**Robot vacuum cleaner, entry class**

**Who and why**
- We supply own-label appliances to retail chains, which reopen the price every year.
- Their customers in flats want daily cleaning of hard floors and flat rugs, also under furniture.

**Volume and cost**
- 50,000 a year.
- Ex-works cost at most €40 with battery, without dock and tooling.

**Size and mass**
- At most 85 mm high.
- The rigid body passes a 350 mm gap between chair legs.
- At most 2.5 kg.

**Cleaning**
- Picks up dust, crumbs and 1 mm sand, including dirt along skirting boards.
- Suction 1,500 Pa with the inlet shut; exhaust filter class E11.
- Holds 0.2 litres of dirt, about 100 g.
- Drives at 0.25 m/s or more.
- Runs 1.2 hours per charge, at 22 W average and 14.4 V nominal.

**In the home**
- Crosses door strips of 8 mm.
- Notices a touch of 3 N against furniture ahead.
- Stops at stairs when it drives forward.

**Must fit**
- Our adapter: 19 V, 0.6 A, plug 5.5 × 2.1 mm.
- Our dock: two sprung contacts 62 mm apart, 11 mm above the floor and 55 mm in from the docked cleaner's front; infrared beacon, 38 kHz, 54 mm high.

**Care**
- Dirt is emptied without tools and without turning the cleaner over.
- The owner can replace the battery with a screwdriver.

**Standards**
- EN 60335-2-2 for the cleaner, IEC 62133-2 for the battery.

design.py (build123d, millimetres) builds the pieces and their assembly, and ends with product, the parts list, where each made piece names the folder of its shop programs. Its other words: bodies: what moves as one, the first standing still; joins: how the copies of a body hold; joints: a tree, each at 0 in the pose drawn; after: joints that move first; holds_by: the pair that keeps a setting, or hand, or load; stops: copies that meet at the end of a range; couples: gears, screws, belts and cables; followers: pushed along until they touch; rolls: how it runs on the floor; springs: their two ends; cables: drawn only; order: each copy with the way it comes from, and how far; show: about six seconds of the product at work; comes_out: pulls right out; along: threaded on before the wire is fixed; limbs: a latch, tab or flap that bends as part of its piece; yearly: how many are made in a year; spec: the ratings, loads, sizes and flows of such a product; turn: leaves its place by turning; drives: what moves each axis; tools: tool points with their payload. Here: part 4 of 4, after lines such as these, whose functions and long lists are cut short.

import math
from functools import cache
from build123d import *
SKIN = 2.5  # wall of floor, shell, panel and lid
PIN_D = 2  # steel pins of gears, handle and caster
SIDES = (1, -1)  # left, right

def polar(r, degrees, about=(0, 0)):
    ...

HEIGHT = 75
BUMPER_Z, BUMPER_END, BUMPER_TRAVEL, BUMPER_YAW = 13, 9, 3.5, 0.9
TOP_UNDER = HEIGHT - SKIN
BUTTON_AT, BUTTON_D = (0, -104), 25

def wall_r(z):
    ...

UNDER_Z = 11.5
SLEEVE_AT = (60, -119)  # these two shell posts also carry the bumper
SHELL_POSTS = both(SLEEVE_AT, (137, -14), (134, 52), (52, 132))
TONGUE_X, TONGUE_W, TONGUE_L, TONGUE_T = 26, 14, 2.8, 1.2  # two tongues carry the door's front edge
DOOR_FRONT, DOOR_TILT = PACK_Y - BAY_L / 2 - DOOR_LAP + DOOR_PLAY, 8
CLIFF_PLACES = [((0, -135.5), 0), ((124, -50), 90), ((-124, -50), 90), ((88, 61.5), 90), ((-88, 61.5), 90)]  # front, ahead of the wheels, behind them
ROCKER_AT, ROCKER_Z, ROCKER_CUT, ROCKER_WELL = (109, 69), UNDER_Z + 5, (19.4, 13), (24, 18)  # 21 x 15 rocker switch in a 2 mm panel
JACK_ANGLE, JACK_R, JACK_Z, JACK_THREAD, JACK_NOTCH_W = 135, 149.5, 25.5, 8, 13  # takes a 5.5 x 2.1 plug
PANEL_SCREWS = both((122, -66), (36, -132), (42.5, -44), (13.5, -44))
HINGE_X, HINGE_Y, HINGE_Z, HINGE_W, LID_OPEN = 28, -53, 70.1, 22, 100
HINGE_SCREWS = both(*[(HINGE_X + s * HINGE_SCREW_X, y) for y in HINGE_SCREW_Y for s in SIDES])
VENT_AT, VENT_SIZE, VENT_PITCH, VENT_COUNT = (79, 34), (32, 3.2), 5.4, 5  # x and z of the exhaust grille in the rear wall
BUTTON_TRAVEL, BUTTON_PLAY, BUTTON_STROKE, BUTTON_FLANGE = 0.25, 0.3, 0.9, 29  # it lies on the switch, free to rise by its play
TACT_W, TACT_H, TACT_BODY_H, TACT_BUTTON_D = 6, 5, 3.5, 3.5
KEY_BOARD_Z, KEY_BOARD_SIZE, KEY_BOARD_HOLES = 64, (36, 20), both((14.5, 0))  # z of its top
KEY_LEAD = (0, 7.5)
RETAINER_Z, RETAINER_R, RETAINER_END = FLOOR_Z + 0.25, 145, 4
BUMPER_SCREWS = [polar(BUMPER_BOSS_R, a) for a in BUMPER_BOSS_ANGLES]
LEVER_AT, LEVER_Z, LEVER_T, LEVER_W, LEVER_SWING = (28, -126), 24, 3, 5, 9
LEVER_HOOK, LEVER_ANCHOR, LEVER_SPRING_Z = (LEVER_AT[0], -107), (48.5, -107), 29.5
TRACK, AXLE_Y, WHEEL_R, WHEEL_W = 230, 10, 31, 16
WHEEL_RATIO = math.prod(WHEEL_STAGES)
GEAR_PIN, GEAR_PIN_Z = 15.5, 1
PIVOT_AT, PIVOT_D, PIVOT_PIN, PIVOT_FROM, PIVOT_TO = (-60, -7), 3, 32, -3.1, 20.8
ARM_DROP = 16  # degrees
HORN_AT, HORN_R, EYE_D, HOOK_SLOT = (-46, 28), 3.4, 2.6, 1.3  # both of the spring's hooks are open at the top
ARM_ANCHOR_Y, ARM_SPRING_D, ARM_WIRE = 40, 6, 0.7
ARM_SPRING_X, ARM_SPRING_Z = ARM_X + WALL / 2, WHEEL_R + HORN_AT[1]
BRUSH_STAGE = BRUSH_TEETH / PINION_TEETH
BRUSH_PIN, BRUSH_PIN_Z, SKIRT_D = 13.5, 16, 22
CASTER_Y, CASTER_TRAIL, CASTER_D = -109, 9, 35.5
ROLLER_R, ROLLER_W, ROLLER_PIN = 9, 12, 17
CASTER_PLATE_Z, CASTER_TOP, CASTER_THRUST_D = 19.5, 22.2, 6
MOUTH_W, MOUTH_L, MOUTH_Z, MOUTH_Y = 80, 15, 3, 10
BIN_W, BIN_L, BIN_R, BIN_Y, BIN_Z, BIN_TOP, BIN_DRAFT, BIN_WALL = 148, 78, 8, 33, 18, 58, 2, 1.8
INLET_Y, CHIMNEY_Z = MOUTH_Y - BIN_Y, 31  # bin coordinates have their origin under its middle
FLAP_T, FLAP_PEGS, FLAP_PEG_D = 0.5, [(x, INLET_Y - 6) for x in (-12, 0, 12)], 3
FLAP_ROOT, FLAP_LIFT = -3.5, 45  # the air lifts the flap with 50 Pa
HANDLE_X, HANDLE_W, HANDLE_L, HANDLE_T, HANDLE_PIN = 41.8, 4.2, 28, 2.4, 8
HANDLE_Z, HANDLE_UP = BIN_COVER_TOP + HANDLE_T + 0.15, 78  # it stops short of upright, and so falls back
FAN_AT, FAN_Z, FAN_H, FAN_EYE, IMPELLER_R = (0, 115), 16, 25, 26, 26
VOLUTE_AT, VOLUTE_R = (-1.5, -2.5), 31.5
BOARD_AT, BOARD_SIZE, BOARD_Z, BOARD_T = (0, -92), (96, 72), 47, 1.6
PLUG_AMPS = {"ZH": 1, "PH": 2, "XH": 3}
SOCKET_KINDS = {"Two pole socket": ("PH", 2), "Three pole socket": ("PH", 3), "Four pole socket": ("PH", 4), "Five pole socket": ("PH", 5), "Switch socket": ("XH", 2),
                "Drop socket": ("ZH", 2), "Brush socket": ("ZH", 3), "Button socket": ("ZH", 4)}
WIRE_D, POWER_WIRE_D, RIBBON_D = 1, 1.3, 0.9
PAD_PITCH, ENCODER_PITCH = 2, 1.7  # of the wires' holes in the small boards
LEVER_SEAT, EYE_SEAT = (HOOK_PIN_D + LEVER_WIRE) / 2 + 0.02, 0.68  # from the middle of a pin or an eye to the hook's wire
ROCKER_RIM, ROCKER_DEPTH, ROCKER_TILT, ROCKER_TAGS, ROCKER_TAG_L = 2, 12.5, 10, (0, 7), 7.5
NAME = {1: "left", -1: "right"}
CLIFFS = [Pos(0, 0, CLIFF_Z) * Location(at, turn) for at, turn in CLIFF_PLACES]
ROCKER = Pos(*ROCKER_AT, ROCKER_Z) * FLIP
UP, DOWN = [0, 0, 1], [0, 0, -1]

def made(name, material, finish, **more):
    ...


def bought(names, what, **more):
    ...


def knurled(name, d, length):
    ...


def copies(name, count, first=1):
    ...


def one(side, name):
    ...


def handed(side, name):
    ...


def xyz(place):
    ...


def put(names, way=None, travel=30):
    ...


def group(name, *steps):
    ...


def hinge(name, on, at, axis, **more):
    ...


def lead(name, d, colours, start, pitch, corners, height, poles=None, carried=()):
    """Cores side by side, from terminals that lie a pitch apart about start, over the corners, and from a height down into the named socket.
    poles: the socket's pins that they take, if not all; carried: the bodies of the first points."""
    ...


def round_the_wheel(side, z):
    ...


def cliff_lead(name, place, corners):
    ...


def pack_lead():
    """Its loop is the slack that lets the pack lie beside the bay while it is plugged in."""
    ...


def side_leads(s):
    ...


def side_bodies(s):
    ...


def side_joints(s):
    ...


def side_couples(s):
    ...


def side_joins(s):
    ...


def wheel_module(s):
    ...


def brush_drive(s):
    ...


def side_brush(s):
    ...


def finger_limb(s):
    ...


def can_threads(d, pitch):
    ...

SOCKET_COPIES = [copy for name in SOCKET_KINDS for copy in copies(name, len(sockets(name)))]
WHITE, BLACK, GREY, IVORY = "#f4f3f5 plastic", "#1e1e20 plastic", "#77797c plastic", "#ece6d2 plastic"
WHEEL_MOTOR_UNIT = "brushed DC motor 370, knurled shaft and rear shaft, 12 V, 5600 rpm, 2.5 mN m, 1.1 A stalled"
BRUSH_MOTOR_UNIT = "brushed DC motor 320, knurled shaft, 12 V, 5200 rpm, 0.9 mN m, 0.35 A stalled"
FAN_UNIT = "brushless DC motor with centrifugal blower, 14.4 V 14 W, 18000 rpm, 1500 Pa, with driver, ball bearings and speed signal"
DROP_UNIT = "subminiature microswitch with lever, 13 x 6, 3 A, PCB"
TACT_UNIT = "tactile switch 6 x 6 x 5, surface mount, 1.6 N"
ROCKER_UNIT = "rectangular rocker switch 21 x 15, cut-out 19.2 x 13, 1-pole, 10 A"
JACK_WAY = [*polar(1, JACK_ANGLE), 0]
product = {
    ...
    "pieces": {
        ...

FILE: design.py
        **made("Fan duct", "ABS", BLACK), **made("Exhaust duct", "ABS", BLACK), **made("Fan pad", "rubber EPDM", "black rubber"),
        **made("Inlet gasket", "foam", "black foam"), **made("Outlet gasket", "foam", "black foam"), **made("Bin seal", "foam", "black foam"),
        **made("Fan seal", "foam", "black foam"), **made("Filter seal", "foam", "black foam"), **made("Battery pad", "foam", "black foam"), **made("Filter sponge", "foam", "grey foam"),
        **made("Charging pad", "brass C260", "nickel"),
        **made("Main board", "FR4", "green"), **made("Button board", "FR4", "green"), **made("Encoder board", "FR4", "green"), **made("Cliff board", "FR4", "green"),
        **bought("Shell screw, Lever screw, Wheel cover screw, Brush drive screw, Fan duct screw, Exhaust screw, Door screw, Main board screw", "TAPPING 2.9x9.5"),
        **bought("Panel screw, Button board screw, Bumper screw, Gear case screw, Brush case screw, Brush screw, Nozzle screw, Pad screw, Cliff board screw", "TAPPING 2.2x6.5"),
        **bought("Hinge screw", "TAPPING 2.2x9.5"),
        # These three machine screws carry a locking patch
        **bought("Wheel motor screw", "ISO7045 M3x5"), **bought("Brush motor screw", "ISO7045 M2x4"), **bought("Wheel screw", "ISO7045 M2.5x8"),
        **knurled("Gear pin", PIN_D, GEAR_PIN), **knurled("Idler pin", PIN_D, BRUSH_PIN),
        **knurled("Roller pin", PIN_D, ROLLER_PIN), **knurled("Handle pin", PIN_D, HANDLE_PIN), **knurled("Pivot pin", PIVOT_D, PIVOT_PIN),
        **bought("Caster washer", "ISO7089 M4"), **bought("Encoder spacer", "NYLON M6"), **bought("Lid magnet", "MAGNET 8x2"),
        **bought("Charging jack", "JACK 5.5x2.1"), **bought("Jack nut", "ISO4035 M8x1"),
        **bought("Lever washer", "large or penny washer ISO7093 M3, 9 x 0.8, zinc steel", material="steel", finish="zinc steel", grams=0.35),
        **bought("Axle bush", "sintered bronze bush 5 x 9 x 5", material="sintered bronze SINT-A50, oil-soaked", finish="bronze", grams=1.4),
        **bought("Encoder magnet", "ring magnet 6 x 2 x 3, magnetised across, neodymium", material="neodymium magnet", finish="nickel", grams=0.57),
        **bought("Wheel motor", WHEEL_MOTOR_UNIT, material="steel", finish="zinc steel", grams=50, threads=can_threads(3, 0.5)),
        **bought("Wheel motor shaft", WHEEL_MOTOR_UNIT, material="steel", finish="steel", grams=1.2),
        **bought("Brush motor", BRUSH_MOTOR_UNIT, material="steel", finish="zinc steel", grams=29, threads=can_threads(2, 0.4)),
        **bought("Brush motor shaft", BRUSH_MOTOR_UNIT, material="steel", finish="steel", grams=0.6),
        **bought("Fan housing", FAN_UNIT, material="pbt", finish=BLACK, grams=75), **bought("Fan impeller", FAN_UNIT, material="pbt", finish=GREY, grams=25),
        **bought("Battery pack", "lithium-ion battery pack, 4 cells 18650 in series, 14.4 V 2200 mAh, with protection board and thermistor", material="cells in PVC sleeve", finish="#2456b8 plastic", grams=195),
        **bought("Pleated filter", "pleated filter element 112 x 48 x 9, class E11, 44 pleats", material="filter paper", finish="white paper", grams=9),
        **bought("Bristle tuft", "tuft of straight nylon bristles 0.25 x 60", material="nylon bristles", finish="#2a2729 plastic", grams=0.4),
        **bought("Drop switch", DROP_UNIT, material="pbt", finish=BLACK, grams=0.5), **bought("Drop switch lever", DROP_UNIT, material="stainless steel 301", finish="stainless steel", grams=0.1),
        **bought("Drop switch terminals", DROP_UNIT, material="brass", finish="silver-plated", grams=0.07),
        **bought("Tactile switch", TACT_UNIT, material="pa6", finish=BLACK, grams=0.25), **bought("Tactile plunger", TACT_UNIT, material="pom", finish=GREY, grams=0.03),
        **bought("Main switch", ROCKER_UNIT, material="pa66", finish=BLACK, grams=3.2), **bought("Main switch rocker", ROCKER_UNIT, material="pa66", finish=BLACK, grams=1.1),
        **bought("Optical switch", "slotted optical sensor ITR9608, 5 mm slot", material="pc", finish=BLACK, grams=0.8),
        **bought("Cliff sensor", "reflective infrared sensor TCRT5000", material="pc", finish=BLACK, grams=0.7),
        **bought("Dock receiver", "infrared receiver TSOP38238, 38 kHz", material="epoxy", finish=BLACK, grams=0.3),
        **bought("Cable tie", "cable tie 2.5 x 160, nylon, 80 N", material="pa66", finish=IVORY, grams=0.45, flexible=True),
        **bought("Battery socket", "JST XH connector, 3 poles, header and plug, 3 A", material="pa66", finish=IVORY, grams=0.4),
        **{name: {"bought": f"JST {series} connector, {poles} poles, header and plug, {PLUG_AMPS[series]} A", "material": "pa66", "finish": IVORY, "grams": 0.1 * poles}
           for name, (series, poles) in SOCKET_KINDS.items()}},
    "bodies": {
        "frame": ["Chassis-1"],
        **side_bodies(1), **side_bodies(-1),
        "caster": ["Caster body-1", "Caster stem-1", "Caster washer-1", "Roller pin-1"],
        "caster roller": ["Caster roller-1"],
        "fan": ["Fan impeller-1"],
        "bumper": ["Bumper-1", "Buffer strip-1", "Bumper retainer-1", *copies("Bumper screw", len(BUMPER_SCREWS))],
        "lid": ["Lid-1", "Lid magnet-2", *copies("Hinge arm", 2), *copies("Hinge screw", len(HINGE_SCREWS))],
        "button": ["Button-1"],
        "button switch": ["Tactile plunger-1"],
        "main switch": ["Main switch rocker-1"],
        "bin": ["Bin-1", "Inlet flap-1", *copies("Bin seal", 2), "Filter holder-1", "Filter seal-1", "Filter sponge-1", "Pleated filter-1", "Bin cover-1"],
        "bin handle": ["Bin handle-1", *copies("Handle pin", 2)]},
    "joins": [
        *side_joins(1), *side_joins(-1),
        ["Buffer strip-1", "Bumper-1", "glue"], ["Lid magnet-1", "Upper shell-1", "glue"], ["Lid magnet-2", "Lid-1", "glue"],
        ["Caster stem-1", "Caster body-1", "press"], ["Caster stem-1", "Chassis-1", "snap"], ["Roller pin-1", "Caster body-1", "press"], ["Main switch-1", "Chassis-1", "snap"],
        ["Scraper lip-1", "Nozzle-1", "glue"], ["Inlet gasket-1", "Chassis-1", "glue"], *[[foam, "Chassis-1", "glue"] for foam in copies("Battery pad", 2)],
        ["Fan pad-1", "Chassis-1", "glue"],
        ["Outlet gasket-1", "Fan duct-1", "glue"], ["Fan seal-1", "Fan duct-1", "glue"], ["Inlet flap-1", "Bin-1", "glue"], ["Bin cover-1", "Bin-1", "snap"],
        *[[seal, "Filter holder-1", "glue"] for seal in [*copies("Bin seal", 2), "Filter seal-1"]], ["Tactile switch-1", "Button board-1", "solder"],
        *[[sensor, board, "solder"] for sensor, board in zip(copies("Cliff sensor", len(CLIFF_PLACES)), copies("Cliff board", len(CLIFF_PLACES)))],
        *[[name, "Main board-1", "solder"] for name in [*SOCKET_COPIES, "Battery socket-1"]]],
    "joints": [
        *side_joints(1), *side_joints(-1),
        hinge("caster", "frame", (0, CASTER_Y, CASTER_TOP), UP),
        hinge("caster roller", "caster", (0, CASTER_Y + CASTER_TRAIL, ROLLER_R), [1, 0, 0]),
        hinge("fan", "frame", (*FAN_AT, FAN_Z + 6), UP),
        hinge("lid", "frame", (0, HINGE_Y, HINGE_Z), [1, 0, 0], range=[0, LID_OPEN]),
        hinge("main switch", "frame", xyz(ROCKER * Pos(0, 0, ROCKER_RIM / 2)), [0, -1, 0], range=[0, 2 * ROCKER_TILT]),
        hinge("bin handle", "bin", (0, BIN_Y, HANDLE_Z), [1, 0, 0], range=[0, HANDLE_UP], after={"lid": LID_OPEN}),
        {"name": "bumper", "type": "turn-slide", "on": "frame", "moves": "bumper", "at": [0, SLEEVE_AT[1], RETAINER_Z], "axis": [0, 1, 0], "about": UP,
         "range": {"slide": [0, BUMPER_TRAVEL], "turn": [-BUMPER_YAW, BUMPER_YAW]}, "after": {"bumper.slide": BUMPER_TRAVEL / 2}},
        {"name": "button", "type": "slide", "on": "frame", "moves": "button", "at": [*BUTTON_AT, TOP_UNDER], "axis": DOWN, "range": [-BUTTON_PLAY, BUTTON_TRAVEL]},
        {"name": "button switch", "type": "slide", "on": "frame", "moves": "button switch", "at": [*BUTTON_AT, KEY_BOARD_Z + TACT_H], "axis": DOWN, "range": [0, BUTTON_TRAVEL]},
        {"name": "bin", "type": "slide", "on": "frame", "moves": "bin", "at": [0, BIN_Y, BIN_Z], "axis": UP, "range": [0, 60], "comes_out": True, "holds_by": "hand", "after": {"lid": LID_OPEN}}],
    "stops": [
        *[{"joint": f"{NAME[s]} arm", "at": 0, "between": [handed(s, "gear case"), handed(s, "wheel cover")]} for s in SIDES],
        *[{"joint": f"{NAME[s]} arm", "at": ARM_DROP, "between": [handed(s, "motor plate"), "Chassis-1"]} for s in SIDES],
        *[{"joint": "bumper.slide", "at": at, "between": ["Bumper retainer-1", "Chassis-1"]} for at in (0, BUMPER_TRAVEL)],
        {"joint": "lid", "at": 0, "between": ["Lid-1", "Upper shell-1"]}, {"joint": "lid", "at": LID_OPEN, "between": ["Hinge arm-1", "Front panel-1"]},
        {"joint": "button", "at": -BUTTON_PLAY, "between": ["Button-1", "Front panel-1"]}, {"joint": "button", "at": BUTTON_TRAVEL, "between": ["Button-1", "Tactile plunger-1"]},
        {"joint": "bin", "at": 0, "between": ["Bin-1", "Chassis-1"]},
        *[{"joint": "bin handle", "at": at, "between": ["Bin handle-1", "Bin cover-1"]} for at in (0, HANDLE_UP)]],
    "couples": [*side_couples(1), *side_couples(-1)],
    "followers": [
        *[{"joint": f"{NAME[s]} lever", "between": [handed(s, "bumper lever"), "Bumper-1"], "toward": -1} for s in SIDES],
        *[{"joint": f"{NAME[s]} drop switch", "between": [one(s, "Drop switch lever"), f"{NAME[s]} finger"], "toward": -1} for s in SIDES],
        *[{"joint": f"{NAME[s]} finger", "between": [f"{NAME[s]} finger", one(s, "Drop switch lever")], "toward": -1} for s in SIDES],
        {"joint": "button switch", "between": ["Tactile plunger-1", "Button-1"], "toward": -1}],
    "limbs": [{"name": "flap", "of": "Inlet flap-1", "box": [[-MOUTH_W, FLAP_ROOT, -1], [MOUTH_W, MOUTH_L, FLAP_T + 1]],
               "at": [0, MOUTH_Y + FLAP_ROOT, CHIMNEY_Z + FLAP_T], "axis": [1, 0, 0], "range": [0, FLAP_LIFT]}, *[finger_limb(s) for s in SIDES]],
    "springs": [
        *[{"copy": one(s, "Arm spring"), "from": ["frame", [s * ARM_SPRING_X, ARM_ANCHOR_Y - EYE_SEAT, ARM_SPRING_Z]],
           "to": [f"{NAME[s]} arm", [s * ARM_SPRING_X, AXLE_Y + HORN_AT[0] + EYE_SEAT, ARM_SPRING_Z]]} for s in SIDES],
        *[{"copy": one(s, "Lever spring"), "from": ["frame", [s * (LEVER_ANCHOR[0] + LEVER_SEAT), LEVER_ANCHOR[1], LEVER_SPRING_Z]],
           "to": [f"{NAME[s]} lever", [s * (LEVER_HOOK[0] - LEVER_SEAT), LEVER_HOOK[1], LEVER_SPRING_Z]]} for s in SIDES]],
    "rolls": {"along": [0, -1, 0], "wheels": [["left wheel", "Tyre-1"], ["right wheel", "Tyre-2"], ["caster roller", "Caster roller-1"]]},
    # Wheel: 2.5 mN m x 60.7 x 0.73 = 0.11 N m; the bridge limits the current to 0.4 A, which gives 0.25 N m; 92 rpm is 0.3 m/s.
    # The controller ramps the speed at 0.5 m/s2, and slows to 0.15 m/s where its map expects a wall and for the first 80 mm after reversing.
    # Brush: 0.9 mN m x 31.4 x 0.81 = 0.023 N m at 165 rpm.
    # Fan: the rim runs at 49 m/s, which gives 1500 Pa shut. 4.5 l/s take about 750 Pa, 300 of them in the filter, and run at 8.5 m/s
    # into the mouth, 8.8 in the throat and 8 in the chimney; 1 mm sand falls at 7.
    "drives": [
        *[{"joint": f"{NAME[s]} wheel", "by": [one(s, "Wheel motor"), one(s, "Wheel motor shaft")], "rated": 0.11, "peak": 0.25, "speed": round(5600 * 6 / WHEEL_RATIO)} for s in SIDES],
        *[{"joint": f"{NAME[s]} brush", "by": [one(s, "Brush motor"), one(s, "Brush motor shaft")], "rated": 0.023, "peak": 0.08, "speed": round(5200 * 6 / BRUSH_STAGE ** 2)} for s in SIDES],
        {"joint": "fan", "by": ["Fan housing-1", "Fan impeller-1"], "rated": 0.0045, "peak": 0.006, "speed": 18000 * 6}],
    "tools": [{"on": "Bin-1", "at": [0, BIN_Y, CHIMNEY_Z], "payload_kg": 0.1}],
    # Rails
    #   VM    14.4 V (12 to 16.8), 1.7 A running, 2.6 A peak: battery pack, 3 A fuse, main switch. The switch cuts all drives; there is no stop button.
    #   DOCK  19 V, 0.6 A: adapter, through jack or pads, a diode each and a 1 A fuse. A BQ24650 charges the pack with 0.49 A to 16.76 V +-0.7 %,
    #         on the pack's side of the main switch; without the controller it stops when the pack is full, hot or cold.
    #   +3V3  150 mA at most: AP63203 step-down, 0.08 W of loss, fed from VM or DOCK through a diode each; controller, gyro, beeper and lamps.
    #   SENSE 20 mA: +3V3 through a switch; barriers, encoders, receivers and pull-ups. It also switches the fan's supply. Asleep, the robot takes 0.3 mA.
    #   EMIT  100 mA: +3V3, pulsed at 1 kHz; the cliff sensors' emitters. Only the difference between lit and dark counts as floor,
    #         so daylight or a broken wire reads as a drop; the least of 30 ms of readings passes over the bristles.
    # Loads and their leads, each with a keyed JST plug; the motors get 12 V by pulse width.
    #   Wheel motors, 2     DRV8870 bridge each, limited to 0.4 A; shorted to brake    "wheel", red and black, 26 AWG
    #   Wheel encoders, 2   Hall switch on SENSE, to a counting input                  "wheel", the three middle cores
    #   Drop switches, 2    closed at rest; a dropped wheel or cut lead stops all      "drop", 2 cores
    #   Brush motors, 2     one AO3400A with diode and shunt, 0.7 A stalled            "brush", 2 cores, 26 AWG, on the outer poles of 3
    #   Fan                 its own driver on switched VM, 1 A; speed command, signal  "fan", 4 cores, 26 AWG
    #   Cliff sensors, 5    EMIT, and a collector to an analogue input                 "cliff", 3 cores
    #   Bumper barriers, 2  SENSE, to inputs                                           on the main board
    #   Dock receivers, 2   SENSE, to inputs; they home on the dock's coded beams      on the main board
    #   Button and lamps    +3V3, one input that wakes the controller, one output      "button", ribbon of 4
    #   Battery pack        plus, thermistor, minus                                    "battery", 3 cores, 22 AWG, 3 A plug
    #   Main switch         in the pack's plus                                         "switch", 2 cores, 22 AWG, 3 A plug
    #   Jack; pads          to DOCK                                                    "jack" and "pads", 2 cores each
    "cables": [
        *side_leads(1), *side_leads(-1),
        *pack_lead(),
        *cliff_lead("front cliff", CLIFFS[0], [(-14, -130, 61.5)]),
        *lead("button", RIBBON_D, "red white white black", (0, BUTTON_AT[1] + KEY_LEAD[1], KEY_BOARD_Z - BOARD_T), (PAD_PITCH, 0, 0),
              [(0, BUTTON_AT[1] + KEY_LEAD[1], 56.5), (0, -91, 56.5), (8, -83, 56.5), (8, -24, 56.5), (8, -24, 63), (8, -60, 63), (0, -68, 63)], 63),  # its loop lets the shell be lifted aside
        *lead("switch", POWER_WIRE_D, "red red", xyz(ROCKER * Pos(ROCKER_TAGS[1] / 2, 0, -ROCKER_DEPTH - ROCKER_TAG_L)), (ROCKER_TAGS[1], 0, 0),
              [(ROCKER_AT[0] + ROCKER_TAGS[1] / 2, ROCKER_AT[1], 63), *round_the_wheel(1, 63), (90, -102, 63)], 63),
        *lead("jack", WIRE_D, "red black", (*polar(JACK_R - 10.5, JACK_ANGLE), JACK_Z), polar(4, JACK_ANGLE + 90),
              [(*polar(JACK_R - 24, JACK_ANGLE), z) for z in (JACK_Z, 63)] + [*round_the_wheel(-1, 63), (-90, -103, 63)], 63),
        *lead("fan", WIRE_D, "red black blue yellow", (VOLUTE_AT[0] - VOLUTE_R, FAN_AT[1] + VOLUTE_AT[1] - 1, 27), (0, 0, 1.1),
              [(-40, 106, 27), (-75, 88, 30), (-100, 70, 56), *round_the_wheel(-1, 56), (-95, -93.5, 56), (-70, -93.5, 62)], 62)],
    "order": [
        put("Chassis-1"),
        put(copies("Charging pad", 2), DOWN), put(copies("Pad screw", 2), DOWN),
        *[move for k in range(1, len(CLIFF_PLACES) + 1) for move in (group(f"cliff {k}", put(f"Cliff board-{k}"), put(f"Cliff sensor-{k}", DOWN)), put(f"@cliff {k}", UP, 50))],
        put(copies("Cliff board screw", len(CLIFF_PLACES)), UP, 50),
        put(["Main switch-1", "Main switch rocker-1"], DOWN), put("Charging jack-1", JACK_WAY), put("Jack nut-1", [-v for v in JACK_WAY], 15),
        group("nozzle", put("Nozzle-1"), put("Scraper lip-1", DOWN)), put("@nozzle", DOWN), put(copies("Nozzle screw", 2), DOWN), put("Inlet gasket-1", UP, 50),
        group("caster", put("Caster body-1"), put("Caster stem-1", DOWN), put("Caster roller-1", DOWN), put("Roller pin-1", [1, 0, 0]), put("Caster washer-1", UP)),
        put("@caster", DOWN, 40),
        group("bumper", put("Bumper-1"), put("Buffer strip-1", [0, -1, 0], 170), put("Bumper retainer-1", DOWN), put(copies("Bumper screw", len(BUMPER_SCREWS)), DOWN)),
        put("@bumper", UP, 60),
        *[{**put(handed(s, "bumper lever"), UP, 70), "turn": {"at": [s * LEVER_AT[0], LEVER_AT[1], LEVER_Z], "axis": [0, 0, s], "angle": LEVER_SWING}} for s in SIDES],
        put(copies("Lever washer", 2), UP, 60), put(copies("Lever screw", 2), UP, 60), put(copies("Lever spring", 2), UP, 60),
        *wheel_module(1), *wheel_module(-1), *brush_drive(1), *brush_drive(-1),
        put("Fan pad-1", UP, 70), put(["Fan housing-1", "Fan impeller-1"], UP, 70), put("Exhaust duct-1", UP, 70), put(copies("Exhaust screw", 2), UP, 60),
        group("fan duct", put("Fan duct-1"), put("Fan seal-1", DOWN), put("Outlet gasket-1", [0, -1, 0])), put("@fan duct", UP, 50), put(copies("Fan duct screw", 2), UP, 40),
        group("main board", put("Main board-1"), put([*SOCKET_COPIES, *copies("Dock receiver", 2)], UP), put([*copies("Optical switch", 2), "Battery socket-1"], DOWN)), put("@main board", UP, 50), put(copies("Main board screw", 4), UP, 40),
        group("bin cover", put("Bin cover-1"), put("Bin handle-1", UP), put("Handle pin-1", [1, 0, 0], 12), put("Handle pin-2", [-1, 0, 0], 12)),
        group("filter", put("Filter holder-1"), put("Bin seal-1", DOWN), put("Bin seal-2", UP), put("Filter seal-1", UP), put("Filter sponge-1", UP), put("Pleated filter-1", UP)),
        group("bin", put("Bin-1"), put("Inlet flap-1", UP, 40), put("@filter", UP), put("@bin cover", UP)),
        group("lid", put("Lid-1"), put("Lid magnet-2", DOWN), put(copies("Hinge arm", 2), DOWN), put(copies("Hinge screw", len(HINGE_SCREWS)), DOWN)),
        group("button board", put("Button board-1"), put(["Tactile switch-1", "Tactile plunger-1"], UP)),
        group("top", put("Upper shell-1"), put("Lid magnet-1", UP), put("@button board", DOWN, 60), put(copies("Button board screw", 2), DOWN, 60), put("@bin", UP, 70),
              put("@lid", UP, 40), put("Button-1", UP), put("Front panel-1", UP), put(copies("Panel screw", len(PANEL_SCREWS)), DOWN, 60)),
        put("@top", UP, 80), put(copies("Shell screw", len(SHELL_POSTS)), DOWN, 45),
        put(copies("Battery pad", 2), DOWN, 45), put("Battery pack-1", DOWN, 45),
        {"put": ["Battery door-1"], "turn": {"at": [0, DOOR_FRONT, UNDER_Z + SKIN / 2], "axis": [-1, 0, 0], "angle": DOOR_TILT}, "path": [[0, *polar(TONGUE_L + 1, -DOOR_TILT)], [0, 0, -30]]},
        put(copies("Door screw", 2), DOWN),
        *side_brush(1), *side_brush(-1)],
    "show": [
        {"move": {"main switch": 2 * ROCKER_TILT, "button": BUTTON_TRAVEL}, "seconds": 0.3}, {"move": {"button": 0}, "seconds": 0.2},
        {"move": {"roll": 400, "left brush": 1440, "right brush": 1440, "fan": 7200}, "seconds": 2, "steady": True},
        {"move": {"bumper.slide": BUMPER_TRAVEL}, "seconds": 0.3},
        {"move": {"roll": 250, "bumper.slide": 0, "caster": 180, "left brush": 2160, "right brush": 2160, "fan": 10800}, "seconds": 1, "steady": True},
        {"move": {"lid": LID_OPEN}, "seconds": 1}, {"move": {"bin handle": HANDLE_UP}, "seconds": 0.4}, {"move": {"bin": 60}, "seconds": 0.8}],
    "spec": {"grams": 2100, "size": [None, None, HEIGHT], "volts": 14.4, "watts": 22, "run_hours": 1.2,
             "flows": [{"of": "air", "bar": 0.015, "in": [0, MOUTH_Y, MOUTH_Z + 2], "out": [VENT_AT[0], math.sqrt((wall_r(VENT_AT[1]) - 2 * SKIN) ** 2 - VENT_AT[0] ** 2), VENT_AT[1]], "open": {"flap": FLAP_LIFT}}]}}
